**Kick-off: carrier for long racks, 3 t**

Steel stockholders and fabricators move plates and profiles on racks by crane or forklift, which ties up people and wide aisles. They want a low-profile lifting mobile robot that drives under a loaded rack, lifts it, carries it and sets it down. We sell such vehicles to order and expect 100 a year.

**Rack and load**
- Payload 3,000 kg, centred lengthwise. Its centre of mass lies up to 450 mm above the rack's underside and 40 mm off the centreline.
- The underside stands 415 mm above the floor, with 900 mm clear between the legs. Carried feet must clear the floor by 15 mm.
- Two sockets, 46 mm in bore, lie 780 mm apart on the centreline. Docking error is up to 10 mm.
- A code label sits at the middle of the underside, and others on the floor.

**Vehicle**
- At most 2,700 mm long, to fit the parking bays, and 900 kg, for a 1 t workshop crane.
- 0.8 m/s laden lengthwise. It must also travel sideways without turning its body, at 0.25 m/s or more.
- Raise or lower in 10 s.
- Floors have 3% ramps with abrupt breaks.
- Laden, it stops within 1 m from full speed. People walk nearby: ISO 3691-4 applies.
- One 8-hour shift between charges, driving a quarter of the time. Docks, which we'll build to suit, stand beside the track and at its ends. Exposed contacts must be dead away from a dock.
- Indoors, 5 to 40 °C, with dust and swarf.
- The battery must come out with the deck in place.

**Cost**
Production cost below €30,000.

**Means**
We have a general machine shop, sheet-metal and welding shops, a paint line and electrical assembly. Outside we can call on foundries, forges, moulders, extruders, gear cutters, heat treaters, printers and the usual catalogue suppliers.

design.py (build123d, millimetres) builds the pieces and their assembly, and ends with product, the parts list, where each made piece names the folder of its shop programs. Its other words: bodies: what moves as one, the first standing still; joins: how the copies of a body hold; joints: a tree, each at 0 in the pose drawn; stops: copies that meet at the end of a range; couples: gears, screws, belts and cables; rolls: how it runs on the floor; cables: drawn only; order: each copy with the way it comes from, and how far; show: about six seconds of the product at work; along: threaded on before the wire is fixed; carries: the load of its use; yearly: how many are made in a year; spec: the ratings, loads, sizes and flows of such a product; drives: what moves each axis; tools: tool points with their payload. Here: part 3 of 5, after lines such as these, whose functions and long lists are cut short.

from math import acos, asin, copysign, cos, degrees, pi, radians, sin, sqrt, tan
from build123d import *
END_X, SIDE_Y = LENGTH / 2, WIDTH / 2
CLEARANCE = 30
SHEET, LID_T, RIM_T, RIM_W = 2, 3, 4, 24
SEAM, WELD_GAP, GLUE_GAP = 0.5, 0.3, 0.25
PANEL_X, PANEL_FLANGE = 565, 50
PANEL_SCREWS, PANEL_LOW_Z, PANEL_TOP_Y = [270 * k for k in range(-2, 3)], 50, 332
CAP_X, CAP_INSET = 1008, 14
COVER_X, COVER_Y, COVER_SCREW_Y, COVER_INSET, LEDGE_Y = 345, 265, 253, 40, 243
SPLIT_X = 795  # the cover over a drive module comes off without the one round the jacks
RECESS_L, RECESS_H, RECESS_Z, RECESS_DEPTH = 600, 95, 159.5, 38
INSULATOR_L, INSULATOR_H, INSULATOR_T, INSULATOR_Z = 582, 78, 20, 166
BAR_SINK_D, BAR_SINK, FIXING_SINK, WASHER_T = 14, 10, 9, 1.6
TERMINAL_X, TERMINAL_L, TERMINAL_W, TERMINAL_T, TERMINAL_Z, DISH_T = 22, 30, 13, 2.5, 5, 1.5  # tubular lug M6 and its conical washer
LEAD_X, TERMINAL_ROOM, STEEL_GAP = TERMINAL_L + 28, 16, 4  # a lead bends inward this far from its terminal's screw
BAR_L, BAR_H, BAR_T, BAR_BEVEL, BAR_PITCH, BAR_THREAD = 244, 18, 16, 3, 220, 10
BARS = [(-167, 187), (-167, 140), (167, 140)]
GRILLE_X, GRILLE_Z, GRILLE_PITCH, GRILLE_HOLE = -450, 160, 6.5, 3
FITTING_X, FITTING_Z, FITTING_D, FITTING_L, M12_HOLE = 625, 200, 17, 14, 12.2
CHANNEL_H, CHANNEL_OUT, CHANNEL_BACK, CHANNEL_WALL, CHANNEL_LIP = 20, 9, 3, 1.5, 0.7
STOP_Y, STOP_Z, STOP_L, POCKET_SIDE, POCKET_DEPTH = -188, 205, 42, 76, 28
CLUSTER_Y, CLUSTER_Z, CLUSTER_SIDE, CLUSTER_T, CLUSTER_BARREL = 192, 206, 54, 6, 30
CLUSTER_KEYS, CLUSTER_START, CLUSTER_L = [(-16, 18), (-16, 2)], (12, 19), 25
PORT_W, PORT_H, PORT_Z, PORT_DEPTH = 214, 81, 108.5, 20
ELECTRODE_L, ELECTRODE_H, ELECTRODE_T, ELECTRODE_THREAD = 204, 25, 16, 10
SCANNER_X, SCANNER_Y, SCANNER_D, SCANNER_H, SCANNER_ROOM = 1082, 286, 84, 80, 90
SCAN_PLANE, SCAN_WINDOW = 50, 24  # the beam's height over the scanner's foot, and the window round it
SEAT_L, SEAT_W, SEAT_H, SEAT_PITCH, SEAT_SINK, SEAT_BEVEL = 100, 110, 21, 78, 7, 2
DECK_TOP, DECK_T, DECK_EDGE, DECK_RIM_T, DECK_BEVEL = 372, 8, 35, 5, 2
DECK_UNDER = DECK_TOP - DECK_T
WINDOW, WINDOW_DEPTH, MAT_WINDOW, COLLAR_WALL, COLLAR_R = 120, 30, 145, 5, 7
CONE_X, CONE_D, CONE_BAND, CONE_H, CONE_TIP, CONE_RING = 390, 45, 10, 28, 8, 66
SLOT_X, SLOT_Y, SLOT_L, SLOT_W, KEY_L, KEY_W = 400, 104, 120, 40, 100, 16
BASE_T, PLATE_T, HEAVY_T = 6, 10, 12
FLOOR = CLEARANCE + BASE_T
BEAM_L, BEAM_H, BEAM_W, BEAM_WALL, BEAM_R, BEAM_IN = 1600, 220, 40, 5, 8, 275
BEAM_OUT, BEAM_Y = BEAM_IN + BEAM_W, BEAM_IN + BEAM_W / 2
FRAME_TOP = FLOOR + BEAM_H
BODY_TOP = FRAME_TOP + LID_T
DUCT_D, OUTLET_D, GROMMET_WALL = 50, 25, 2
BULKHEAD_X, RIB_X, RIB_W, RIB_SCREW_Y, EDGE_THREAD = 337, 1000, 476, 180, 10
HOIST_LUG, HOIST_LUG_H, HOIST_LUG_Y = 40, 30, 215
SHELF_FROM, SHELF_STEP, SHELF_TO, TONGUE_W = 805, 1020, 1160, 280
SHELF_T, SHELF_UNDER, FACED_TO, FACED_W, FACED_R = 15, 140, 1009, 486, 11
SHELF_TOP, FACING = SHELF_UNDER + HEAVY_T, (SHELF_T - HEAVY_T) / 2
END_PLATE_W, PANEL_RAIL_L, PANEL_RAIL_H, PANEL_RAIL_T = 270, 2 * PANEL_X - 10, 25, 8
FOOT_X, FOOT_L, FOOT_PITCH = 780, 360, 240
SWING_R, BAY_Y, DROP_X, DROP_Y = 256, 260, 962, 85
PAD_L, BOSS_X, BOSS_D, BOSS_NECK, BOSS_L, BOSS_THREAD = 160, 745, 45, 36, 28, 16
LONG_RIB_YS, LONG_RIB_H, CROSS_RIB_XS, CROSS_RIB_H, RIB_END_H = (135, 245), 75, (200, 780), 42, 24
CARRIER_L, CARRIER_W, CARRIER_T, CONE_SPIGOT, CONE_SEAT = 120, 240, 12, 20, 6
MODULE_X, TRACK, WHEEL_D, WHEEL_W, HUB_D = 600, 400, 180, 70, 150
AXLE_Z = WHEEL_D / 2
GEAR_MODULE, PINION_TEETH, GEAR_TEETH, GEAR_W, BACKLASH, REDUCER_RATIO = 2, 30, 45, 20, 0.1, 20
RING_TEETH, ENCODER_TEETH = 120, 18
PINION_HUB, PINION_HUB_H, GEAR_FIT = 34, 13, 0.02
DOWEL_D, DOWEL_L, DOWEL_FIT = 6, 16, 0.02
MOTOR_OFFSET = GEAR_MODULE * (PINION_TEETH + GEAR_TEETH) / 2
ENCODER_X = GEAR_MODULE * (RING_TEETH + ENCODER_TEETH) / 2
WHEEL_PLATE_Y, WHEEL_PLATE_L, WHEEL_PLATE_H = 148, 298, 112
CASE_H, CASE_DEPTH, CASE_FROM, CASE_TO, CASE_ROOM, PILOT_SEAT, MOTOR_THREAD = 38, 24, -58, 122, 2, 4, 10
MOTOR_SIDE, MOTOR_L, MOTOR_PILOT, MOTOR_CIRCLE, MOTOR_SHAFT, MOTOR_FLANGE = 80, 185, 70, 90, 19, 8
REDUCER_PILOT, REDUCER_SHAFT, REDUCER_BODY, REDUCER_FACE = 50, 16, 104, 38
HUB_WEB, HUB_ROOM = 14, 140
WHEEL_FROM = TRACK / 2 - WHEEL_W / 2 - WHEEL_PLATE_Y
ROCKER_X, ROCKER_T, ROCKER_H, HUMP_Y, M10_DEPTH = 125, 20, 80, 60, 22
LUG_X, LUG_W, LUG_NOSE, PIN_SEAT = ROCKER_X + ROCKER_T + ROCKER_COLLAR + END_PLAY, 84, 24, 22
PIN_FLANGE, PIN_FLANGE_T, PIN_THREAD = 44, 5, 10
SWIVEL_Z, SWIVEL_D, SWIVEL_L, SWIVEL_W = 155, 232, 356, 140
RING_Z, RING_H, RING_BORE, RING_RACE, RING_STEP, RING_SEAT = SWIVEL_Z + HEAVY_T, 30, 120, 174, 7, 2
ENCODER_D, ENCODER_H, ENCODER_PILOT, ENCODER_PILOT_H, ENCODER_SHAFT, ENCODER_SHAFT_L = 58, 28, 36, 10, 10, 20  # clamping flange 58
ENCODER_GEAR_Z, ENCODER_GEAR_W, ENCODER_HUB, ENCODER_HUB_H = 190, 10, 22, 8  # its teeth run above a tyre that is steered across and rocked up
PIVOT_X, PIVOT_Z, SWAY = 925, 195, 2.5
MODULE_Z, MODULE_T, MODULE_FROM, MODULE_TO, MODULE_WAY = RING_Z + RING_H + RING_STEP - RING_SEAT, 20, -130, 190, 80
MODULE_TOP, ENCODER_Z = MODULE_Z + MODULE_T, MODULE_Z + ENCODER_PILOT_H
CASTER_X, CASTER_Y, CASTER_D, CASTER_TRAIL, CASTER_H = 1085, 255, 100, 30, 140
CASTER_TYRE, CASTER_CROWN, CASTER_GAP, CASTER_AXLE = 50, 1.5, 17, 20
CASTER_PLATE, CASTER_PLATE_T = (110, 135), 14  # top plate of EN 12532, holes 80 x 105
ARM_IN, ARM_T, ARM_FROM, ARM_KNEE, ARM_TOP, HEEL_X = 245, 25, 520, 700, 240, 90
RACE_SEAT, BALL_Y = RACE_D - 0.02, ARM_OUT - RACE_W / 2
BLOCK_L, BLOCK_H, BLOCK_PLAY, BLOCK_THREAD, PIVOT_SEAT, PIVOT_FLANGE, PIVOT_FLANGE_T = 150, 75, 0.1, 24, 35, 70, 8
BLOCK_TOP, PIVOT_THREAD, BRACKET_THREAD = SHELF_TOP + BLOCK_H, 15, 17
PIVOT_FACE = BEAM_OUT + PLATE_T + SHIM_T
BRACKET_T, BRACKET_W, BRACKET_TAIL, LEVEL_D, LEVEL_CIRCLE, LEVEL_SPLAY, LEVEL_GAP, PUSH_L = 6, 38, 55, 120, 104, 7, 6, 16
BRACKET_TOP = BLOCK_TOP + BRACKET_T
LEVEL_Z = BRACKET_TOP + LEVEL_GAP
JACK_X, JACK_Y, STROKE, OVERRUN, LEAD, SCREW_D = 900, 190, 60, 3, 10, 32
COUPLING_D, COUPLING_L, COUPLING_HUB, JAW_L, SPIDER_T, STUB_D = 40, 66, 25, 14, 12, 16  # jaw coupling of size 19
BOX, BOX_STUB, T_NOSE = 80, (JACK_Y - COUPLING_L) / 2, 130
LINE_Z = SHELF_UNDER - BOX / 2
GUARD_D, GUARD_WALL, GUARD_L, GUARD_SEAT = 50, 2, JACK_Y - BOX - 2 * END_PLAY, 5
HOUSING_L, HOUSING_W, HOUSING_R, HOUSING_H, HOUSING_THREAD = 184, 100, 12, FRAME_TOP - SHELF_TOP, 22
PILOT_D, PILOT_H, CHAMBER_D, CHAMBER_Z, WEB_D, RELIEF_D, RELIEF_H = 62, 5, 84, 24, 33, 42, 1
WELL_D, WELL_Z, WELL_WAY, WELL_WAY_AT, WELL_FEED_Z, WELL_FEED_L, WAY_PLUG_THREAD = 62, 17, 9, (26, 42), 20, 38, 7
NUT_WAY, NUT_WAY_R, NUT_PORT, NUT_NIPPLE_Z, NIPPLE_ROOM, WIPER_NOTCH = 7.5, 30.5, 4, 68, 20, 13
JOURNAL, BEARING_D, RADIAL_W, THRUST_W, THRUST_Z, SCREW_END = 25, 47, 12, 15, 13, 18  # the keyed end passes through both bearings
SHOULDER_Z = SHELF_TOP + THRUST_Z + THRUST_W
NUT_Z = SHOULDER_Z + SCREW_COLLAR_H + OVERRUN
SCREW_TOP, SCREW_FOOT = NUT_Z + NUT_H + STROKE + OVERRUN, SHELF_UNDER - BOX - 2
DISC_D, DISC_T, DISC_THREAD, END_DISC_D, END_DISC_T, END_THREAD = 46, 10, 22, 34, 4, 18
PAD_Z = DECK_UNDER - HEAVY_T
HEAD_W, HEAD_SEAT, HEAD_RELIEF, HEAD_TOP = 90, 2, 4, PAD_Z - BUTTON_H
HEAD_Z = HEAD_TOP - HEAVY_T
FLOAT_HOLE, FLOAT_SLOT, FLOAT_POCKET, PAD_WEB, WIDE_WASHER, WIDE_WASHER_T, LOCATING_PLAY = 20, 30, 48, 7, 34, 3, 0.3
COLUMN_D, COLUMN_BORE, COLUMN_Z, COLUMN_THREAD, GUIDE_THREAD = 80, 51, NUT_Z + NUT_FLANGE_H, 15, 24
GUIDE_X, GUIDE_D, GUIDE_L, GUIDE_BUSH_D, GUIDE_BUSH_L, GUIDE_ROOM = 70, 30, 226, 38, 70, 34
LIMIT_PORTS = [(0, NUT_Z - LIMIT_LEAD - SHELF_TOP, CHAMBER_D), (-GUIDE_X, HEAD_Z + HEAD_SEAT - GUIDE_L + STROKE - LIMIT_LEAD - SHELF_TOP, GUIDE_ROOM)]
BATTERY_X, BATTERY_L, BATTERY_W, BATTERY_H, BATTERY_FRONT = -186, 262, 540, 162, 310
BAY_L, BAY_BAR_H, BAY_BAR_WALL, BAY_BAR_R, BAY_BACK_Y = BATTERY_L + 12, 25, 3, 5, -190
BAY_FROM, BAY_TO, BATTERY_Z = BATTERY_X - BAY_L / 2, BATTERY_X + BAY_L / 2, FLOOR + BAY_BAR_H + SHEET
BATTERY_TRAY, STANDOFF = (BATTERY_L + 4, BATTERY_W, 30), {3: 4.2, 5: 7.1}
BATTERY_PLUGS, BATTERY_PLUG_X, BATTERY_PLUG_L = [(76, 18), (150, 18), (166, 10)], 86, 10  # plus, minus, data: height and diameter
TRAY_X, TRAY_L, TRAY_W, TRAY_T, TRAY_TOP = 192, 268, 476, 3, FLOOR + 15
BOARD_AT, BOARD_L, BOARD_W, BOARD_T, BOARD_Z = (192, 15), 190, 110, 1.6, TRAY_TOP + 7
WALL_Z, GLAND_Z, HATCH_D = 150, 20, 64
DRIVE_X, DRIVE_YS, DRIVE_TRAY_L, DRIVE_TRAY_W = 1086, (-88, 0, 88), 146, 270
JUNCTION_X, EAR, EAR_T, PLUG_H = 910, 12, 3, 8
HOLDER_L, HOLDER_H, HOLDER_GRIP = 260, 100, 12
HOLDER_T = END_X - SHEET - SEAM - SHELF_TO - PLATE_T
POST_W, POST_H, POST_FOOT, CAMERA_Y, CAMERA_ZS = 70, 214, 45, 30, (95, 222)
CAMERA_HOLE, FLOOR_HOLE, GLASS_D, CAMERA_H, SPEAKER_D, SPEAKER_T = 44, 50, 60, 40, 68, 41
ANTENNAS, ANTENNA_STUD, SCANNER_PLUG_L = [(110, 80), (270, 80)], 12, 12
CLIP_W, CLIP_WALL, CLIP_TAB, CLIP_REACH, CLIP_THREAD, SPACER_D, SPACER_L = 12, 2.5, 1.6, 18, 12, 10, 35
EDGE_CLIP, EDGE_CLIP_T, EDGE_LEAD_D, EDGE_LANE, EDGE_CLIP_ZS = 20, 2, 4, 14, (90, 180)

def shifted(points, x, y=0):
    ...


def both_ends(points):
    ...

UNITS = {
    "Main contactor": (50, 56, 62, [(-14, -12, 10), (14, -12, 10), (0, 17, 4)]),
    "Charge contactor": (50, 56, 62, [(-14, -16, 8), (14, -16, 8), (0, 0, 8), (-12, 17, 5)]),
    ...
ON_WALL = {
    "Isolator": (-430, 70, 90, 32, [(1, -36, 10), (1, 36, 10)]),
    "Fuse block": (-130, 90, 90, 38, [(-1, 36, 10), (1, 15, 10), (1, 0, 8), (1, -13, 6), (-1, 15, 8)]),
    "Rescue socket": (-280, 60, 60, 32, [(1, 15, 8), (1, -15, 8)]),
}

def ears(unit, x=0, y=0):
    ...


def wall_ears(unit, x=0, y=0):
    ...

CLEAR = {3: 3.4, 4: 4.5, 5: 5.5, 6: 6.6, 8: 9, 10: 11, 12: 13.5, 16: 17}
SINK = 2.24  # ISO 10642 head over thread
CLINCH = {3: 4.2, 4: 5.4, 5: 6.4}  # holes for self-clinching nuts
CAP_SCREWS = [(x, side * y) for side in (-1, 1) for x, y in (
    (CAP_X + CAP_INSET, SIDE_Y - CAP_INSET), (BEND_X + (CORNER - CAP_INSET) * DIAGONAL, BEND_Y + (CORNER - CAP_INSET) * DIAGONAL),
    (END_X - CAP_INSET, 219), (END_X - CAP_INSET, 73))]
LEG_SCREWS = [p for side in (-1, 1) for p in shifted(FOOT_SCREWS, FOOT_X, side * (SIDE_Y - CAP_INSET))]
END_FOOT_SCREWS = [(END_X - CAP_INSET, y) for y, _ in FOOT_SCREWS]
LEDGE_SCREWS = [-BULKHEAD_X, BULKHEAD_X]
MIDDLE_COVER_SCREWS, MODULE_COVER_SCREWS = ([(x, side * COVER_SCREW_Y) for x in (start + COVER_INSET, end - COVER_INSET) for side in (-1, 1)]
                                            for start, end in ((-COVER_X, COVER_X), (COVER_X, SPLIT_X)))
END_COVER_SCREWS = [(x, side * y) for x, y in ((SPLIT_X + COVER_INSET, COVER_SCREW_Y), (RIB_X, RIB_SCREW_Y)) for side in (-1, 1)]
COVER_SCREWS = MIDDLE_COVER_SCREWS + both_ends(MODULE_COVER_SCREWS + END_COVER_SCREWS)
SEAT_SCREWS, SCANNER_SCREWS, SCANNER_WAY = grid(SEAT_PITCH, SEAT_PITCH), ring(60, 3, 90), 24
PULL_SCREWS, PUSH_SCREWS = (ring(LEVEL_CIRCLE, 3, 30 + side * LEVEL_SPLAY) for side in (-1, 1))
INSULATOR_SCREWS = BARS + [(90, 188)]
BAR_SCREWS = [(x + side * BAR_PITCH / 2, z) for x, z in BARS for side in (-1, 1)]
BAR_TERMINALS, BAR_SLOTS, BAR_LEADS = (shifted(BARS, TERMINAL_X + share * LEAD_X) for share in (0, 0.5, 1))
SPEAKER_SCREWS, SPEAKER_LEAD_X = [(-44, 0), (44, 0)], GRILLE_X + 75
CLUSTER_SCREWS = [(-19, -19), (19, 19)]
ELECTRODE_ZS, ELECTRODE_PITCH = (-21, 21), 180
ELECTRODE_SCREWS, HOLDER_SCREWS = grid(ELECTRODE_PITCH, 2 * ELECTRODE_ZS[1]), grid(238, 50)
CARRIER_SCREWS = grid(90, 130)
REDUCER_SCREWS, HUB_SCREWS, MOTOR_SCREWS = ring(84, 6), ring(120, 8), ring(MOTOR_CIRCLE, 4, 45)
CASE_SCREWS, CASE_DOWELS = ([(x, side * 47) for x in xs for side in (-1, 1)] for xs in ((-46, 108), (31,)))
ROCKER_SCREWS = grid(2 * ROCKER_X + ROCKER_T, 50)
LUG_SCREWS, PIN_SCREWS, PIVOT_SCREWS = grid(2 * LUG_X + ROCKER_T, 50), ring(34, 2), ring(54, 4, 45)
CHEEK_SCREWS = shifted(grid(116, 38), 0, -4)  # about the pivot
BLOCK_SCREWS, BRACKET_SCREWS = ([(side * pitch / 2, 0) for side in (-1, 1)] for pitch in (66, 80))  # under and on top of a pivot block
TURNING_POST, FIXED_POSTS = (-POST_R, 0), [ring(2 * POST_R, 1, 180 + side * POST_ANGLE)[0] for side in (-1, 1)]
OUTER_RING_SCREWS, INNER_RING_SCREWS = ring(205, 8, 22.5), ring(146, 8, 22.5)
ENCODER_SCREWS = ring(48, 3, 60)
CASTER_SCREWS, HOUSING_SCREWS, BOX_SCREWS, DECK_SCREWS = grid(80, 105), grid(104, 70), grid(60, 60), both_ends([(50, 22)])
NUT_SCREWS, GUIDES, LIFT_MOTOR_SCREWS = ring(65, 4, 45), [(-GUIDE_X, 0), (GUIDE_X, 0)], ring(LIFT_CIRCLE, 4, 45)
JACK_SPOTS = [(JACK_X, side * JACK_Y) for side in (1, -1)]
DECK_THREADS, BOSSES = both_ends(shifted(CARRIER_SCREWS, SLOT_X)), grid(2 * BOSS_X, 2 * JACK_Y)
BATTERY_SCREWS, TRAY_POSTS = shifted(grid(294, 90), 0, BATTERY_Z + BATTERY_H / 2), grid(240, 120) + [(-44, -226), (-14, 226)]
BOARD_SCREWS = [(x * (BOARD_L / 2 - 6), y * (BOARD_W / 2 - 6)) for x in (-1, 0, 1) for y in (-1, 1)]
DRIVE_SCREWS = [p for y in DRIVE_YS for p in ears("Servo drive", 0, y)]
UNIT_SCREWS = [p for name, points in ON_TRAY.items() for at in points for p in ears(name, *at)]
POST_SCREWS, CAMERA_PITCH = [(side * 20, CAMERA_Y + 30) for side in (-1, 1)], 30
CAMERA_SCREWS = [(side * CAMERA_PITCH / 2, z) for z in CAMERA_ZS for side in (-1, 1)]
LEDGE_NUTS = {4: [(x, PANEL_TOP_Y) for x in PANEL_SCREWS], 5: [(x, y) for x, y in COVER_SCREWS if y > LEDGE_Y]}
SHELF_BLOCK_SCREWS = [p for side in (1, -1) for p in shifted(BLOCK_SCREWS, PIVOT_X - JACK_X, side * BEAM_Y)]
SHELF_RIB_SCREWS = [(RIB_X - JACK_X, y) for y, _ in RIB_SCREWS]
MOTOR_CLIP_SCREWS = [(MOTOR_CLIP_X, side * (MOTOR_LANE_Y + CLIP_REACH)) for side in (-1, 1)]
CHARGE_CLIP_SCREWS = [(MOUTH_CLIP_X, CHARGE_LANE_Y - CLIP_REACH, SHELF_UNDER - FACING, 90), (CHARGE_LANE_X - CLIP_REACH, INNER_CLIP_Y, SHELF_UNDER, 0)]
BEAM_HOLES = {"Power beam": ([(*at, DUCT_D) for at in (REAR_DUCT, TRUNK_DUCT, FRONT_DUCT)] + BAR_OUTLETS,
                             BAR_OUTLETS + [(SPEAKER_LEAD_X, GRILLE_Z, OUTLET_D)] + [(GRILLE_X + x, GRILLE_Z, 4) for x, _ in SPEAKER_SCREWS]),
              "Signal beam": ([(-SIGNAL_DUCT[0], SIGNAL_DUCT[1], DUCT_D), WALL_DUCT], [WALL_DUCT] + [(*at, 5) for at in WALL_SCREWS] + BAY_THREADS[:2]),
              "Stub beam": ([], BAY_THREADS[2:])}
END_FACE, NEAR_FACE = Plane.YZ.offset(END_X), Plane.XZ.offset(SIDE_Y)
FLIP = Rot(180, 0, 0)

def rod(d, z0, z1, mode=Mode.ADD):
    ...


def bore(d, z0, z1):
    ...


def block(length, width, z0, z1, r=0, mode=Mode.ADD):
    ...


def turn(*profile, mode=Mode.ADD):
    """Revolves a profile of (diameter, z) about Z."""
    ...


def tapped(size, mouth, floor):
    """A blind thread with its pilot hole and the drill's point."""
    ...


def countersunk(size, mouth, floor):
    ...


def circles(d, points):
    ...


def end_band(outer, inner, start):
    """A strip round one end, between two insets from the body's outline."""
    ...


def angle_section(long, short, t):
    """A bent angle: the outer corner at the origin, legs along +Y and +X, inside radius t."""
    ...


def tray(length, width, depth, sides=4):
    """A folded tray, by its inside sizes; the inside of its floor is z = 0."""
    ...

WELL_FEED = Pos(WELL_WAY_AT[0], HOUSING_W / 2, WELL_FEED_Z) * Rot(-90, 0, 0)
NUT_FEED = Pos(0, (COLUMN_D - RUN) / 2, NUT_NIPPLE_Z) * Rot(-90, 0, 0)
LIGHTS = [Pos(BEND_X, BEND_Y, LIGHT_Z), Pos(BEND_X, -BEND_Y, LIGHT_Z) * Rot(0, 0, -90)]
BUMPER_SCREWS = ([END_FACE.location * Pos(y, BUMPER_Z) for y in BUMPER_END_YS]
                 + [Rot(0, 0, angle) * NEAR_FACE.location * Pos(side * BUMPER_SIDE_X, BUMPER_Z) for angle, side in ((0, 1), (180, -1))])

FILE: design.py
def make_contact_bar():
    with BuildPart() as part:
        block(BAR_L, BAR_H, 0, BAR_T)
        fillet(part.edges().filter_by(Axis.X).group_by(Axis.Z)[-1], BAR_BEVEL)
        with Locations((-BAR_PITCH / 2, 0), (TERMINAL_X, 0), (BAR_PITCH / 2, 0)):
            tapped(6, 0, BAR_THREAD)
    return part.part


def make_charge_holder():
    with BuildPart() as part:
        block(HOLDER_L, HOLDER_H, 0, HOLDER_T, 6)
        block(PORT_W, PORT_H, HOLDER_T - PORT_DEPTH, HOLDER_T, 4.5, Mode.SUBTRACT)
        with Locations(*ELECTRODE_SCREWS):
            bore(CLEAR[6], 0, HOLDER_T)
        with Locations(*[(0, z) for z in ELECTRODE_ZS]):
            block(2 * LEAD_X + TERMINAL_ROOM, TERMINAL_ROOM, 0, HOLDER_T, 4.5, Mode.SUBTRACT)  # room for a terminal behind each electrode
        with Locations(*HOLDER_SCREWS):
            bore(CLEAR[5], 0, HOLDER_T)
            bore(10, HOLDER_GRIP, HOLDER_T)
    return part.part


def make_electrode():
    with BuildPart() as part:
        block(ELECTRODE_L, ELECTRODE_H, 0, ELECTRODE_T)
        with Locations((-ELECTRODE_PITCH / 2, 0), (0, 0), (ELECTRODE_PITCH / 2, 0)):
            tapped(6, 0, ELECTRODE_THREAD)
    return part.part


def terminal(barrel):
    """Its palm lies bare on the back of a bar or electrode, at z = 0, under a screw that holds nothing else."""
    with BuildPart() as part:
        with BuildSketch(Plane.XY.offset(-TERMINAL_T)):
            with Locations((TERMINAL_W / 4, 0)):
                SlotCenterToCenter(TERMINAL_W / 2, TERMINAL_W)
            circles(6.4, [(0, 0)])
        extrude(amount=TERMINAL_T)
        with Locations(Pos(0, 0, -TERMINAL_Z) * Rot(0, 90, 0)):
            rod(barrel, 9, TERMINAL_L)
    return part.part


def make_ledge():
    with BuildPart() as part:
        with BuildSketch():
            with Locations((0, (LEDGE_Y + SIDE_Y) / 2)):
                Rectangle(2 * CAP_X - SEAM, SIDE_Y - LEDGE_Y)
            with Locations((0, SIDE_Y)):
                Rectangle(2 * (PANEL_X + SEAM), 4 * SHEET + 2 * SEAM, mode=Mode.SUBTRACT)
            for size, points in LEDGE_NUTS.items():
                circles(CLINCH[size], points)
        extrude(amount=LID_T)
        with Locations(*[(x, COVER_SCREW_Y) for x in LEDGE_SCREWS]):
            countersunk(4, LID_T, 0)
    return part.part


def make_end_cap():
    with BuildPart() as part:
        with BuildSketch():
            add(end_band(0, None, CAP_X + SEAM))
            circles(CLEAR[4], CAP_SCREWS)
            circles(CLINCH[5], shifted(SEAT_SCREWS, SCANNER_X, SCANNER_Y))
            circles(SCANNER_ROOM, [(SCANNER_X, SCANNER_Y)])
        extrude(amount=LID_T)
    return part.part


def make_middle_cover():
    with BuildPart() as part:
        with BuildSketch():
            Rectangle(2 * COVER_X, 2 * COVER_Y)
            circles(CLEAR[5], MIDDLE_COVER_SCREWS)
            circles(CAMERA_HOLE, [(0, 0)])
            circles(M12_HOLE, ANTENNAS)
        extrude(amount=SHEET)
    return part.part


def make_module_cover():
    with BuildPart() as part:
        with BuildSketch():
            with Locations((COVER_X + SEAM, 0)):
                Rectangle(SPLIT_X - COVER_X - SEAM, 2 * COVER_Y, align=(Align.MIN, Align.CENTER))
            circles(CLEAR[5], MODULE_COVER_SCREWS)
        extrude(amount=SHEET)
    return part.part


def make_end_cover():
    with BuildPart() as part:
        with BuildSketch():
            with Locations((SPLIT_X + SEAM, 0)):
                Rectangle(CAP_X - SPLIT_X - SEAM, 2 * COVER_Y, align=(Align.MIN, Align.CENTER))
            circles(CLEAR[5], END_COVER_SCREWS)
            circles(CHAMBER_D, JACK_SPOTS)
            circles(GUIDE_ROOM, [p for at in JACK_SPOTS for p in shifted(GUIDES, *at)])
            circles(NIPPLE_ROOM, shifted(both_ends(shifted([WELL_WAY_AT], 0, JACK_Y)), JACK_X))
        extrude(amount=SHEET)
    return part.part


def make_scanner_seat():
    """Guards the scanner's foot without touching it, and lifts off with the cap."""
    with BuildPart() as part:
        block(SEAT_L, SEAT_W, 0, SEAT_H, 4)
        chamfer(part.edges().group_by(Axis.Z)[-1], SEAT_BEVEL)
        bore(SCANNER_ROOM, 0, SEAT_H)
        with Locations(*SEAT_SCREWS):
            bore(CLEAR[5], 0, SEAT_H)
            bore(10, SEAT_H - SEAT_SINK, SEAT_H)
    return part.part


def bracket_screws():
    return shifted(BRACKET_SCREWS, PIVOT_X - SCANNER_X, BEAM_Y - SCANNER_Y)

def make_scanner_bracket():
    """Reaches out from a pivot block; its origin lies under the scanner."""
    reach = SCANNER_X - PIVOT_X + BRACKET_TAIL
    with BuildPart() as part:
        with BuildSketch() as outline:
            Circle(LEVEL_D / 2)
            with Locations((0, BEAM_Y - SCANNER_Y)):
                Rectangle(reach, BRACKET_W, align=(Align.MAX, Align.CENTER))
            fillet(outline.vertices().filter_by_position(Axis.X, -reach, 0), 6)
            circles(SCANNER_WAY, [(0, 0)])
            circles(5, PULL_SCREWS)
        extrude(amount=BRACKET_T)
        with Locations(*bracket_screws()):
            countersunk(8, BRACKET_T, 0)
    return part.part


def make_levelling_plate():
    """Carries the scanner on its push and pull screws."""
    with BuildPart() as part:
        with BuildSketch():
            Circle(LEVEL_D / 2)
            circles(SCANNER_WAY, [(0, 0)])
            circles(CLEAR[5], PULL_SCREWS)
            circles(5, PUSH_SCREWS)
        extrude(amount=BRACKET_T)
        with Locations(*SCANNER_SCREWS):
            countersunk(4, 0, BRACKET_T)
    return part.part


# ---------------------------------------------------------------- fittings
def make_scanner():
    low, high = SCAN_PLANE - SCAN_WINDOW / 2, SCAN_PLANE + SCAN_WINDOW / 2
    with BuildPart() as part:
        turn((0, -SCANNER_PLUG_L), (14, -SCANNER_PLUG_L), (14, 0), (SCANNER_D, 0), (SCANNER_D, low - 1), (SCANNER_D - 3, low), (SCANNER_D - 1, high),
             (SCANNER_D, high + 1), (SCANNER_D, SCANNER_H - 2), (SCANNER_D - 4, SCANNER_H), (0, SCANNER_H))
        with Locations(*SCANNER_SCREWS):
            bore(4, 0, 8)
    return part.part


def make_stop_button():
    """Its head latches when struck."""
    with BuildPart() as part:
        turn((0, -STOP_L), (19, -STOP_L), (19, -16), (22, -16), (22, 0), (30, 0), (30, 10), (24, 10), (24, 16), (44, 16), (44, 29), (38, 33), (0, 34))
    return part.part


def make_stop_nut():
    with BuildPart() as part:
        with BuildSketch():
            RegularPolygon(14, 6, major_radius=False)
            circles(22, [(0, 0)])
        extrude(amount=6)
    return part.part


def make_cluster():
    with BuildPart() as part:
        block(CLUSTER_SIDE, CLUSTER_SIDE, 0, CLUSTER_T, 6)
        rod(CLUSTER_BARREL, -CLUSTER_L, 0)
        with Locations((8, -10)):
            rod(22, CLUSTER_T, CLUSTER_T + 4)  # cap of the service socket
        with Locations(CLUSTER_START):
            rod(24, 0, CLUSTER_T + 1)
        with Locations(*CLUSTER_SCREWS):
            bore(4, 0, 5)
    return part.part


def button(d):
    with BuildPart() as part:
        turn((0, 0), (d, 0), (d, 1.5), (d - 2, 2.5), (0, 2.5))
    return part.part


def make_side_sensor():
    with BuildPart() as part:
        turn((0, -FITTING_L), (12, -FITTING_L), (12, 0), (FITTING_D, 0), (FITTING_D, 1), (FITTING_D - 2, 2), (0, 2))
    return part.part


def make_speaker():
    with BuildPart() as part:
        block(100, 70, 0, EAR_T, 8)
        turn((0, 0), (SPEAKER_D, 0), (SPEAKER_D, SPEAKER_T), (58, SPEAKER_T), (20, SPEAKER_T - 12), (0, SPEAKER_T - 9))
        with Locations(*SPEAKER_SCREWS):
            bore(CLEAR[4], 0, EAR_T)
    return part.part


# ---------------------------------------------------------------- electrics
def unit(name, screw=4):
    length, width, height, sockets = UNITS[name]
    with BuildPart() as part:
        block(length + 2 * EAR, width, 0, EAR_T, 4)
        block(length, width, EAR_T, height, 3)
        for x, y, d in sockets:
            with Locations((x, y)):
                rod(d + 5, height, height + PLUG_H)
        with Locations(*ears(name)):
            bore(CLEAR[screw], 0, EAR_T)
    return part.part


def wall_unit(name):
    _, length, width, height, glands = ON_WALL[name]
    with BuildPart() as part:
        block(length, width + 2 * EAR, 0, EAR_T, 4)
        block(length, width, EAR_T, height, 3)
        for side, y, d in glands:
            with Locations(Pos(0, y, GLAND_Z) * Rot(0, side * 90, 0)):
                rod(d + 5, length / 2, length / 2 + PLUG_H)
        with Locations(*wall_ears(name)):
            bore(CLEAR[5], 0, EAR_T)
    return part.part


def make_isolator():
    """Its knob ends flush with the panel."""
    height = ON_WALL["Isolator"][3]
    with BuildPart() as part:
        add(wall_unit("Isolator"))
        rod(HATCH_D - 8, height, height + 2)
        block(12, HATCH_D - 12, height, SIDE_Y - BEAM_OUT, 4)
    return part.part


def make_rescue_socket():
    """Drawn with its cap on."""
    with BuildPart() as part:
        add(wall_unit("Rescue socket"))
        rod(HATCH_D - 12, ON_WALL["Rescue socket"][3], SIDE_Y - BEAM_OUT)
    return part.part


def make_battery():
    """Its origin lies on the beams' outer wall, at its foot. Flange."""
    front = GLAND_Z + 15
    with BuildPart() as part:
        with Locations((0, -BATTERY_W / 2)):
            block(BATTERY_L, BATTERY_W, 0, BATTERY_H)
        chamfer(part.edges().filter_by(Axis.Y), 3)
        with Locations((0, EAR_T / 2)):
            block(BATTERY_FRONT, EAR_T, 0, BATTERY_H)
        with Locations(*[Pos(x, 0, z - BATTERY_Z) * Rot(-90, 0, 0) for x, z in BATTERY_SCREWS]):
            bore(7, 0, EAR_T)  # coarse fit for M6, on a welded frame
        with Locations((-30, front / 2)):
            block(130, front, BATTERY_H / 2 - 6, BATTERY_H / 2 + 6, 8)
            block(110, front - 16, BATTERY_H / 2 - 6, BATTERY_H / 2 + 6, 4, Mode.SUBTRACT)  # handle
        with Locations((BATTERY_PLUG_X - 20, front / 2)):
            block(40, front, 0, 116)
        for z, d in BATTERY_PLUGS:
            with Locations(Pos(BATTERY_PLUG_X, GLAND_Z, z - BATTERY_Z) * Rot(0, 90, 0)):
                rod(d, 0, BATTERY_PLUG_L)
    return part.part


def make_battery_tray():
    """The channel that the battery slides in."""
    return tray(*BATTERY_TRAY, sides=2)


def make_control_tray():
    with BuildPart() as part:
        with BuildSketch():
            RectangleRounded(TRAY_L, TRAY_W, 8)
            circles(STANDOFF[5], TRAY_POSTS)
            circles(STANDOFF[3], shifted(BOARD_SCREWS, BOARD_AT[0] - TRAY_X, BOARD_AT[1]))
            circles(CLINCH[4], shifted(UNIT_SCREWS, -TRAY_X))
        extrude(amount=TRAY_T)
    return part.part


def make_drive_tray():
    """Spreads the drives' heat into the shelf."""
    with BuildPart() as part:
        with BuildSketch():
            RectangleRounded(DRIVE_TRAY_L, DRIVE_TRAY_W, 8)
            circles(CLEAR[5], DRIVE_SCREWS)
        extrude(amount=TRAY_T)
    return part.part


def make_board():
    with BuildPart() as part:
        with BuildSketch():
            Rectangle(BOARD_L, BOARD_W)
            circles(3.2, BOARD_SCREWS)
        extrude(amount=BOARD_T)
    return part.part


def make_camera_post():
    with BuildPart() as part:
        with BuildSketch(Plane.YZ.shift_origin((0, CAMERA_Y, 0))):
            add(angle_section(POST_H, POST_FOOT, LID_T))
        extrude(amount=POST_W / 2, both=True)
        with Locations(*POST_SCREWS):
            bore(CLEAR[5], 0, LID_T)
        with Locations(*[Plane.XZ.location * Pos(x, z - FLOOR, -CAMERA_Y) for x, z in CAMERA_SCREWS]):
            bore(CLEAR[4], -LID_T, 0)
    return part.part


def make_camera():
    with BuildPart() as part:
        block(56, 2 * CAMERA_Y, -CAMERA_H / 2, CAMERA_H / 2, 4)
        turn((0, 0), (40, 0), (40, 32), (34, 32), (30, 29), (0, 30))
        rod(12, -CAMERA_H / 2 - PLUG_H, 0)
        with Locations(*[Pos(side * CAMERA_PITCH / 2, 0) * Rot(-90, 0, 0) for side in (-1, 1)]):
            bore(4, CAMERA_Y - 8, CAMERA_Y)
    return part.part


def make_camera_glass():
    with BuildPart() as part:
        rod(GLASS_D, 0, 3)
    return part.part


def make_antenna():
    with BuildPart() as part:
        turn((0, -ANTENNA_STUD), (12, -ANTENNA_STUD), (12, 0), (48, 0), (46, 12), (38, 16), (0, 16))
    return part.part


# ---------------------------------------------------------------- standard parts
SOCKET = {3: 2.5, 4: 3, 5: 4, 6: 5, 8: 6, 10: 8, 12: 10}
LOW_SOCKET = {3: 2, 4: 2.5, 5: 3, 6: 4, 8: 5, 10: 6, 12: 8}
CAP_HEAD = {3: 5.5, 4: 7, 5: 8.5, 6: 10, 8: 13, 10: 16, 12: 18}


def screw(d, length, head, across, top, depth):
    with BuildPart() as part:
        turn((0, -length), (0.8 * d, -length), (d, 0.1 * d - length), *head, (0, top))
        with BuildSketch(Plane.XY.offset(top)):
            RegularPolygon(across / 2, 6, major_radius=False)
        extrude(amount=-depth, mode=Mode.SUBTRACT)
    return part.part


def cap_screw(d, length):
    return screw(d, length, [(d, 0), (CAP_HEAD[d], 0), (CAP_HEAD[d], 0.9 * d), (CAP_HEAD[d] - 0.2 * d, d)], SOCKET[d], d, 0.55 * d)


def sunk_screw(d, length):
    return screw(d, length, [(d, (1 - SINK) * d / 2), (SINK * d, 0)], LOW_SOCKET[d], 0, 0.44 * d)


def button_screw(d, length):
    return screw(d, length, [(d, 0), (1.9 * d, 0), (1.9 * d, 0.08 * d), (1.6 * d, 0.3 * d), (0.9 * d, 0.55 * d)], LOW_SOCKET[d], 0.55 * d, 0.33 * d)


def set_screw(d, length):
    return screw(d, length, [(d, 0)], d / 2, 0, 0.55 * d)


def nut(d, across, height, collar=0.0):
    with BuildPart() as part:
        with BuildSketch():
            RegularPolygon(across / 2, 6, major_radius=False)
        extrude(amount=height)
        if collar:
            rod(across - 2, height, height + collar)
        bore(d, 0, height + collar)
    return part.part


def clinch_nut(d):
    body, height = {3: (6.3, 1.5), 4: (7.9, 2), 5: (8.7, 2)}[d]
    with BuildPart() as part:
        turn((d, -0.9), (CLINCH[d], -0.9), (CLINCH[d], 0), (body, 0), (body, height), (d, height))
    return part.part


def grommet(hole, wall):
    """The wall lies between z = 0 and its thickness."""
    lip, inside = hole + 2 * GROMMET_WALL, hole - 2 * GROMMET_WALL
    half = [(hole, wall), (lip, wall), (hole, wall + GROMMET_WALL), (inside + 2, wall + GROMMET_WALL), (inside, wall + 1)]
    with BuildPart() as part:
        turn(*half, *[(d, wall - z) for d, z in half[::-1]])
    return part.part


def p_clip(bundle):
    """Rubber-lined clip DIN 3016. Its tab lies on z = 0 round the screw, and the cables run along Y."""
    r = bundle / 2 + CLIP_WALL
    with BuildPart() as part:
        with BuildSketch(Plane.XZ):
            with Locations((-CLIP_W / 2, 0)):
                Rectangle(CLIP_REACH + CLIP_W / 2, CLIP_TAB, align=(Align.MIN, Align.MIN))
            with Locations((CLIP_REACH, r)):
                Circle(r)
            circles(bundle, [(CLIP_REACH, r)])
        extrude(amount=CLIP_W / 2, both=True)
        bore(CLEAR[5], 0, CLIP_TAB)
    return part.part


def make_edge_lead_clip():
    """Its adhesive foot lies on z = 0, and the lead runs along Y."""
    r = EDGE_LEAD_D / 2 + EDGE_CLIP_T
    with BuildPart() as part:
        block(EDGE_CLIP, EDGE_CLIP, 0, EDGE_CLIP_T, 2)
        with BuildSketch(Plane.XZ):
            Rectangle(r, EDGE_LANE, align=(Align.CENTER, Align.MIN))
            with Locations((0, EDGE_LANE)):
                Circle(r)
            circles(EDGE_LEAD_D, [(0, EDGE_LANE)])
        extrude(amount=CLIP_W / 2, both=True)
    return part.part


def dowel(d, length):
    with BuildPart() as part:
        turn((0, 0), (0.8 * d, 0), (d, 0.1 * d), (d, length - 0.1 * d), (0.8 * d, length), (0, length))
    return part.part


def sleeve(d, outside, length):
    with BuildPart() as part:
        rod(outside, 0, length)
        bore(d, 0, length)
    return part.part


# ---------------------------------------------------------------- places
HERE = [Location()]
HALVES = [Location(), Rot(0, 0, 180)]
ACROSS, ALONG = Plane.YZ.location, Plane.XZ.location


def on(frames, *steps):
    """Each frame times each step; a step is a place or a list of places."""
    for step in steps:
        frames = [frame * place for frame in frames for place in (step if isinstance(step, list) else [step])]
    return frames


def spots(points, z=0):
    return [Pos(x, y, z) for x, y in points]


def up(z):
    return Pos(0, 0, z)


MODULES = on(HALVES, Pos(MODULE_X, 0))
DRIVES = on(MODULES, HALVES, Pos(0, WHEEL_PLATE_Y, AXLE_Z), Rot(-90, 0, 0))
MOTORS = on(DRIVES, Pos(MOTOR_OFFSET, 0, -CASE_H))
PINION_PHASE = Rot(0, 0, 180 / PINION_TEETH)
PINIONS = on(MOTORS, up(CASE_H - CASE_ROOM - GEAR_W), PINION_PHASE)
PIVOTS = on(MODULES, HALVES, up(AXLE_Z), ACROSS)
BOGIE_PIVOTS = on(HALVES, Pos(PIVOT_X, 0, PIVOT_Z), HALVES[::-1], ALONG)  # left, then right; z points outward
ENCODERS = on(MODULES, Pos(ENCODER_X, 0))
ENCODER_GEARS = on(ENCODERS, up(ENCODER_GEAR_Z), Rot(0, 0, 180 / ENCODER_TEETH))
POSTS = on(MODULES, spots([TURNING_POST], RING_Z) + on(spots(FIXED_POSTS, MODULE_Z), FLIP))
CASTERS = on(HALVES, spots([(CASTER_X, CASTER_Y), (CASTER_X, -CASTER_Y)]))
FORKS = [Pos(caster.position) for caster in CASTERS]
LIFTS = on(HALVES, Pos(JACK_X, 0))
JACKS = on(LIFTS, HALVES, Pos(0, JACK_Y))
LIFT_MOTORS = on(LIFTS, Plane((T_NOSE, 0, LINE_Z), x_dir=(0, -1, 0), z_dir=(-1, 0, 0)).location)
CROSS_SHAFTS = on(JACKS, Pos(0, -JACK_Y / 2, LINE_Z), Rot(90, 0, 0))
PORTS = [Pos(x, -HOUSING_W / 2, SHELF_TOP + z) * Rot(90, 0, 0) for x, z, _ in LIMIT_PORTS]
ENDS = on(HALVES, END_FACE.location)
SIDES = on(HALVES, NEAR_FACE.location)
POCKETS = on(ENDS, Pos(STOP_Y, STOP_Z, -SHEET - POCKET_DEPTH))
CLUSTERS = on(ENDS, Pos(CLUSTER_Y, CLUSTER_Z))
HOLDERS = on(ENDS, Pos(0, PORT_Z, -SHEET - SEAM - HOLDER_T))
FITTINGS = on(HALVES, [SIDES[0] * Pos(FITTING_X, FITTING_Z), SIDES[1] * Pos(-FITTING_X, FITTING_Z)])
SCANNERS = on(HALVES, Pos(SCANNER_X, SCANNER_Y))
SEATS = on(SCANNERS, up(BODY_TOP))
PAD_WEBS = on(JACKS, spots(DECK_SCREWS, PAD_Z + PAD_WEB))  # the first is a round hole, the last a slot at the other end
PAN = on(SIDES[:1], up(-RECESS_DEPTH))
SPEAKER = on(SIDES[:1], Pos(GRILLE_X, GRILLE_Z, BEAM_OUT - SIDE_Y))
BATTERY = [Pos(BATTERY_X, BEAM_OUT, BATTERY_Z)]
BOARD = [Pos(*BOARD_AT, BOARD_Z)]
WALL = on(SIDES[1:], up(BEAM_OUT - SIDE_Y))
# Plus, minus and pilot bar; then each end's plus and minus electrode, their terminals turned toward the power beam.
BAR_BACKS = on(PAN, spots(BAR_TERMINALS, INSULATOR_T))
ELECTRODE_BACKS = [holder * Pos(0, z, HOLDER_T - PORT_DEPTH) * half for holder, half in zip(HOLDERS, HALVES[::-1]) for z in ELECTRODE_ZS]
SPACERS = [half * Pos(x, side * y, z) * Rot(0, 0, side * way) * FLIP for half, side in zip(HALVES, (-1, 1)) for x, y, z, way in CHARGE_CLIP_SCREWS]
MOTOR_CLIPS = on(MODULES, [Pos(x, y, MODULE_TOP) * Rot(0, 0, copysign(90, -y)) for x, y in MOTOR_CLIP_SCREWS])


def grommets(hole):
    """For each hole of that size in a beam: the beam, and the grommet's place, with z out of the beam."""
    faces = (Pos(0, -BEAM_IN - BEAM_WALL) * Rot(-90, 0, 0), Pos(0, BEAM_WALL - BEAM_OUT) * ALONG)
    return [(name, half * Pos(x, 0, z) * face) for (name, walls), half in zip(BEAM_HOLES.items(), HALVES) for holes, face in zip(walls, faces)
            for x, z, d in holes if d == hole]


places = {
    "Base plate": [up(CLEARANCE)],
    "Power beam": [Pos(0, -BEAM_Y, FLOOR + BEAM_H / 2)],
    "Signal beam": [Pos(0, BEAM_Y, FLOOR + BEAM_H / 2) * HALVES[1]],
    "Stub beam": [Pos(0, BEAM_Y, FLOOR + BEAM_H / 2) * HALVES[1]],
    "Bay bar": [Pos(BATTERY_X, y, z + BAY_BAR_H / 2) for y, z in ((BAY_BACK_Y, FLOOR), (BEAM_Y, FLOOR), (BEAM_Y, FRAME_TOP - BAY_BAR_H))],
    "Edge trim": on([Pos(BATTERY_X, BEAM_Y, FRAME_TOP - BAY_BAR_H)], HALVES, Pos(BAY_L / 2, 0)),
    "Duct grommet": [place for _, place in grommets(DUCT_D)],
    "Outlet grommet": [place for _, place in grommets(OUTLET_D)],
    "Shelf grommet": on(HALVES, Pos(DROP_X, DROP_Y, SHELF_UNDER)),
    "Module grommet": on(MODULES, up(MODULE_Z + RING_SEAT)),
    "Swivel grommet": on(MODULES, up(SWIVEL_Z)),
    "Bulkhead": on(HALVES, Pos(BULKHEAD_X - PLATE_T / 2, 0, FLOOR), ACROSS),
    "Lifting lug": on(HALVES, [Pos(BULKHEAD_X + (PLATE_T + HOIST_LUG) / 2, side * HOIST_LUG_Y, FRAME_TOP - HOIST_LUG_H) for side in (-1, 1)]),
    "Cheek": on(HALVES, spots([(PIVOT_X, BEAM_OUT + PLATE_T), (PIVOT_X, -BEAM_OUT)], PIVOT_Z), ALONG),
    "Pivot block": on(BOGIE_PIVOTS, up(BEAM_IN)),
    "Block screw": on(LIFTS, spots(SHELF_BLOCK_SCREWS, SHELF_UNDER - FACING), FLIP),
    "Cheek screw": on(BOGIE_PIVOTS, spots(CHEEK_SCREWS, BEAM_OUT + PLATE_T)),
    "Shelf": on(LIFTS, up(SHELF_UNDER)),
    "Shelf rib": on(HALVES, Pos(RIB_X, 0, SHELF_TOP), Rot(0, 0, 90)),
    "Rib screw": on(LIFTS, spots(SHELF_RIB_SCREWS, SHELF_UNDER), FLIP),
    "End plate": on(HALVES, Pos(SHELF_TO, 0, FLOOR), ACROSS),
    "End foot": on(HALVES, up(CLEARANCE)),
    "Panel rail": on(SIDES, Pos(0, FLOOR + PANEL_RAIL_H / 2, -SHEET - PANEL_RAIL_T)),
    "Left arm": on(BOGIE_PIVOTS[::2], up(ARM_IN)),
    "Right arm": on(BOGIE_PIVOTS[1::2], up(ARM_IN)),
    "Pivot race": on(BOGIE_PIVOTS, up(BALL_Y)),
    "Pivot ball": on(BOGIE_PIVOTS, up(BALL_Y)),
    "Pivot shim": on(BOGIE_PIVOTS, up(BEAM_OUT + PLATE_T)),
    "Pivot pin": on(BOGIE_PIVOTS, up(PIVOT_FACE), FLIP),
    "Pivot screw": on(BOGIE_PIVOTS, spots(PIVOT_SCREWS, PIVOT_FACE + PIVOT_FLANGE_T)),
    "Caster pad": on(CASTERS, up(CASTER_H)),
    "Caster plate": FORKS,
    "Caster fork": FORKS,
    "Caster wheels": on(FORKS, Pos(-CASTER_TRAIL, 0, CASTER_D / 2), HALVES, ALONG, up(CASTER_GAP / 2)),
    "Caster screw": on(CASTERS, spots(CASTER_SCREWS, CASTER_H + MODULE_T)),
    "Caster nut": on(FORKS, spots(CASTER_SCREWS, CASTER_H - CASTER_PLATE_T), FLIP),
    "Module plate": on(MODULES, up(MODULE_Z)),
    "Slewing inner": on(MODULES, up(RING_Z)),
    "Slewing outer": on(MODULES, up(RING_Z)),
    "Inner ring screw": on(MODULES, spots(INNER_RING_SCREWS, MODULE_TOP)),
    "Outer ring screw": on(MODULES, spots(OUTER_RING_SCREWS, SWIVEL_Z), FLIP),
    "Swivel plate": on(MODULES, up(SWIVEL_Z)),
    "Stop post": POSTS,
    "Stop post screw": [post * up(-t) * FLIP for post, t in zip(POSTS, 2 * [HEAVY_T, MODULE_T, MODULE_T])],
    "Lug": on(PIVOTS, up(LUG_X)),
    "Lug screw": on(MODULES, spots(LUG_SCREWS, RING_Z)),
    "Rocker pin": on(PIVOTS, up(LUG_X + ROCKER_T), FLIP),
    "Pin screw": on(PIVOTS, spots(PIN_SCREWS, LUG_X + ROCKER_T + PIN_FLANGE_T)),
    "Grease nipple": on(PIVOTS, up(LUG_X + ROCKER_T + PIN_FLANGE_T)),
    "Rocker plate": on(PIVOTS, up(ROCKER_X)),
    "Rocker bush": on(PIVOTS, up(ROCKER_X + ROCKER_T)),
    "Encoder": on(ENCODERS, up(ENCODER_Z)),
    "Encoder shaft": on(ENCODERS, up(ENCODER_Z)),
    "Encoder screw": on(ENCODERS, spots(ENCODER_SCREWS, MODULE_Z), FLIP),
    "Encoder pinion": ENCODER_GEARS,
    "Pinion set screw": on(ENCODER_GEARS, up(-ENCODER_HUB_H / 2), Rot(0, -90, 0), up(ENCODER_SHAFT / 2 + 6)),
    "Wheel plate": DRIVES,
    "Rocker screw": on(DRIVES, spots(ROCKER_SCREWS, HEAVY_T)),
    "Reducer spindle": DRIVES,
    "Reducer drum": DRIVES,
    "Reducer input": DRIVES,
    "Reducer screw": on(DRIVES, spots(REDUCER_SCREWS), FLIP),
    "Gear": on(DRIVES, up(-CASE_ROOM - GEAR_W)),
    "Case dowel": on(DRIVES, spots(CASE_DOWELS, -DOWEL_L / 2)),
    "Gear case": DRIVES,
    "Case screw": on(DRIVES, spots(CASE_SCREWS, -CASE_H), FLIP),
    "Travel motor": MOTORS,
    "Travel rotor": on(MOTORS, PINION_PHASE),
    "Pinion": PINIONS,
    "Motor set screw": on(PINIONS, up(-PINION_HUB_H / 2), Rot(0, -90, 0), up(MOTOR_SHAFT / 2 + 6)),
    "Motor screw": on(MOTORS, spots(MOTOR_SCREWS, -MOTOR_FLANGE), FLIP),
    "Hub": on(DRIVES, up(WHEEL_FROM)),
    "Tyre": on(DRIVES, up(WHEEL_FROM)),
    "Hub screw": on(DRIVES, spots(HUB_SCREWS, REDUCER_FACE + HUB_WEB)),
    "Jack housing": on(JACKS, up(SHELF_TOP)),
    "Housing screw": on(JACKS, spots(HOUSING_SCREWS, SHELF_UNDER), FLIP),
    "Housing nipple": on(JACKS, Pos(*WELL_WAY_AT, FRAME_TOP)),
    "Way plug": on(JACKS, up(SHELF_TOP), WELL_FEED),
    "Guide bush": on(JACKS, spots(GUIDES, FRAME_TOP - GUIDE_BUSH_L)),
    "Thrust race": on(JACKS, up(SHELF_TOP + THRUST_Z)),
    "Thrust washer": on(JACKS, up(SHELF_TOP + THRUST_Z)),
    "Bearing outer": on(JACKS, up(SHELF_TOP - PILOT_H)),
    "Bearing inner": on(JACKS, up(SHELF_TOP - PILOT_H)),
    "Ball screw": on(JACKS, up(SHOULDER_Z)),
    "Ball nut": on(JACKS, up(NUT_Z)),
    "Stop disc": on(JACKS, up(SCREW_TOP)),
    "Disc screw": on(JACKS, up(SCREW_TOP + DISC_T)),
    "End disc": on(JACKS, up(SCREW_FOOT), FLIP),
    "End screw": on(JACKS, up(SCREW_FOOT - END_DISC_T), FLIP),
    "Column": on(JACKS, up(COLUMN_Z)),
    "Column nipple": on(JACKS, up(COLUMN_Z), NUT_FEED),
    "Nut screw": on(JACKS, spots(NUT_SCREWS, NUT_Z), FLIP),
    "Wiper": on(JACKS, up(FRAME_TOP)),
    "Jack head": on(JACKS, up(HEAD_Z)),
    "Head button": on(JACKS, up(HEAD_TOP)),
    "Head screw": on(JACKS, spots(NUT_SCREWS, HEAD_TOP)),
    "Guide shaft": on(JACKS, spots(GUIDES, HEAD_Z + HEAD_SEAT)),
    "Guide screw": on(JACKS, spots(GUIDES, HEAD_TOP)),
    "Bevel case": on(JACKS, up(LINE_Z)),
    "Bevel input": on(JACKS, up(LINE_Z), Rot(90, 0, 0)),
    "Bevel output": on(JACKS, up(LINE_Z)),
    "Coupling hub": on(CROSS_SHAFTS, [Location(), FLIP], up(-COUPLING_L / 2)),
    "Coupling spider": CROSS_SHAFTS,
    "Shaft guard": on(CROSS_SHAFTS, up(-GUARD_L / 2)),

    "T case": on(LIFTS, up(LINE_Z)),
    "T input": on(LIFT_MOTORS, up(T_NOSE), FLIP),
    "T output": on(LIFTS, HALVES, up(LINE_Z), Rot(-90, 0, 0)),
    "Gearbox screw": on(LIFTS, [Pos(0, y) for y in (-JACK_Y, 0, JACK_Y)], spots(BOX_SCREWS, SHELF_UNDER - BOX), FLIP),
    "Lift motor": LIFT_MOTORS,
    "Lift rotor": LIFT_MOTORS,
    "Lift motor screw": on(LIFT_MOTORS, spots(LIFT_MOTOR_SCREWS, -MOTOR_FLANGE), FLIP),
    "Limit switch": on(JACKS[::2], [port * up((room - HOUSING_W) / 2) for port, (_, _, room) in zip(PORTS, LIMIT_PORTS)]),
    "Switch nut": on(JACKS[::2], PORTS),
    "Port plug": on(JACKS[1::2], PORTS),
    "Deck plate": [up(DECK_UNDER)],
    "Deck rim": on(HALVES, up(DECK_TOP - DECK_EDGE)),
    "Deck skirt": on(SIDES, Pos(0, DECK_TOP, -DECK_RIM_T)),
    "Long rib": on(HALVES, [Pos(0, y + DECK_T / 2, DECK_UNDER) for y in LONG_RIB_YS], ALONG),
    "Cross rib": on(HALVES, [Pos(x - DECK_T / 2, 0, DECK_UNDER) for x in CROSS_RIB_XS], ACROSS),
    "Window collar": [up(DECK_TOP - WINDOW_DEPTH)],
    "Deck pad": on(JACKS, up(PAD_Z)),
    "Lifting boss": spots(BOSSES, DECK_TOP - BOSS_L),
    "Deck screw": on(JACKS, spots(DECK_SCREWS, HEAD_TOP)),
    "Deck washer": PAD_WEBS[1:-1],
    "Locating bush": [PAD_WEBS[0], PAD_WEBS[-1]],
    "Mat": on(HALVES, up(DECK_TOP)),
    "Cone carrier": on(HALVES, Pos(SLOT_X, 0, DECK_UNDER)),
    "Carrier screw": on(HALVES, spots(shifted(CARRIER_SCREWS, SLOT_X), DECK_UNDER - CARRIER_T), FLIP),
    "Cone": on(HALVES, Pos(CONE_X, 0, DECK_TOP)),
    "Cone screw": on(HALVES, Pos(CONE_X, 0, DECK_UNDER - CARRIER_T), FLIP),
    "Shell": HALVES,
    "Shell rim": on(HALVES, up(FRAME_TOP - RIM_T)),
    "Shell foot": on(HALVES, [Pos(FOOT_X, side * (SIDE_Y - CAP_INSET)) for side in (-1, 1)] + [Pos(END_X - CAP_INSET, 0) * Rot(0, 0, 90)], up(FLOOR)),
    "Shell screw": on(HALVES, spots(LEG_SCREWS + END_FOOT_SCREWS, CLEARANCE), FLIP),
    "Stop pocket": POCKETS,
    "Stop button": POCKETS,
    "Stop nut": on(POCKETS, up(-SHEET), FLIP),
    "Cluster": CLUSTERS,
    "Cluster key": on(CLUSTERS, spots(CLUSTER_KEYS, CLUSTER_T)),
    "Start button": on(CLUSTERS, spots([CLUSTER_START], CLUSTER_T + 1)),
    "Cluster screw": on(CLUSTERS, spots(CLUSTER_SCREWS, -SHEET), FLIP),
    "Side sensor": FITTINGS,
    "Sensor nut": on(FITTINGS, up(-SHEET), FLIP),
    "Diffuser": on(HALVES, LIGHTS),
    "LED strip": on(HALVES, LIGHTS),
    "Bumper rail": HALVES,
    "Bumper screw": on(HALVES, BUMPER_SCREWS, up(CHANNEL_BACK)),
    "Bumper nut": on(HALVES, BUMPER_SCREWS, up(-SHEET), FLIP),
    "Safety edge": HALVES,
    "Charge holder": HOLDERS,
    "Holder screw": on(HOLDERS, spots(HOLDER_SCREWS, HOLDER_GRIP)),
    "Electrode": on(HOLDERS, [Pos(0, z, HOLDER_T - PORT_DEPTH) for z in ELECTRODE_ZS]),
    "Electrode washer": on(HOLDERS, spots(ELECTRODE_SCREWS, -WASHER_T)),
    "Electrode screw": on(HOLDERS, spots(ELECTRODE_SCREWS, -WASHER_T), FLIP),
    "Contact panel": HALVES[:1],
    "Plain panel": HALVES[1:],
    "Panel screw": on(HALVES, [NEAR_FACE.location * Pos(x, PANEL_LOW_Z) for x in PANEL_SCREWS]
                      + [Pos(x, -PANEL_TOP_Y, BODY_TOP + SHEET) for x in PANEL_SCREWS]),
    "Contact pan": on(PAN, Pos(0, RECESS_Z)),
    "Insulator nut": on(PAN, spots(INSULATOR_SCREWS, -SHEET), FLIP),
    "Contact insulator": on(PAN, Pos(0, INSULATOR_Z)),
    "Insulator screw": on(PAN, spots(INSULATOR_SCREWS, INSULATOR_T - FIXING_SINK)),
    "Contact bar": on(PAN, spots(BARS, INSULATOR_T)),
    "Bar washer": on(PAN, spots(BAR_SCREWS, BAR_SINK - WASHER_T)),
    "Bar screw": on(PAN, spots(BAR_SCREWS, BAR_SINK - WASHER_T), FLIP),
    "Terminal": BAR_BACKS[:2] + ELECTRODE_BACKS,
    "Pilot terminal": BAR_BACKS[2:],
    "Terminal washer": on(ELECTRODE_BACKS + BAR_BACKS, up(-TERMINAL_T), FLIP),
    "Terminal screw": on(ELECTRODE_BACKS + BAR_BACKS, up(-TERMINAL_T - DISH_T), FLIP),
    "Speaker": SPEAKER,
    "Speaker screw": on(SPEAKER, spots(SPEAKER_SCREWS, EAR_T)),
    "Ledge": on(HALVES, up(FRAME_TOP)),
    "Panel nut": on(HALVES, spots(LEDGE_NUTS[4], FRAME_TOP), FLIP),
    "Cover nut": on(HALVES, spots(LEDGE_NUTS[5], FRAME_TOP), FLIP),
    "Ledge screw": on(HALVES, [Pos(x, COVER_SCREW_Y, BODY_TOP) for x in LEDGE_SCREWS]),
    "End cap": on(HALVES, up(FRAME_TOP)),
    "Cap screw": on(HALVES, spots(CAP_SCREWS, BODY_TOP)),
    "Middle cover": [up(BODY_TOP)],
    "Module cover": on(HALVES, up(BODY_TOP)),
    "End cover": on(HALVES, up(BODY_TOP)),
    "Cover screw": spots(COVER_SCREWS, BODY_TOP + SHEET),
    "Scanner seat": SEATS,
    "Seat screw": on(SEATS, spots(SEAT_SCREWS, SEAT_H - SEAT_SINK)),
    "Seat nut": on(SEATS, spots(SEAT_SCREWS, -LID_T), FLIP),
    "Scanner bracket": on(SCANNERS, up(BLOCK_TOP)),
    "Bracket screw": on(SCANNERS, spots(bracket_screws(), BRACKET_TOP)),
    "Levelling plate": on(SCANNERS, up(LEVEL_Z)),
    "Push screw": on(SCANNERS, spots(PUSH_SCREWS, BRACKET_TOP + PUSH_L)),
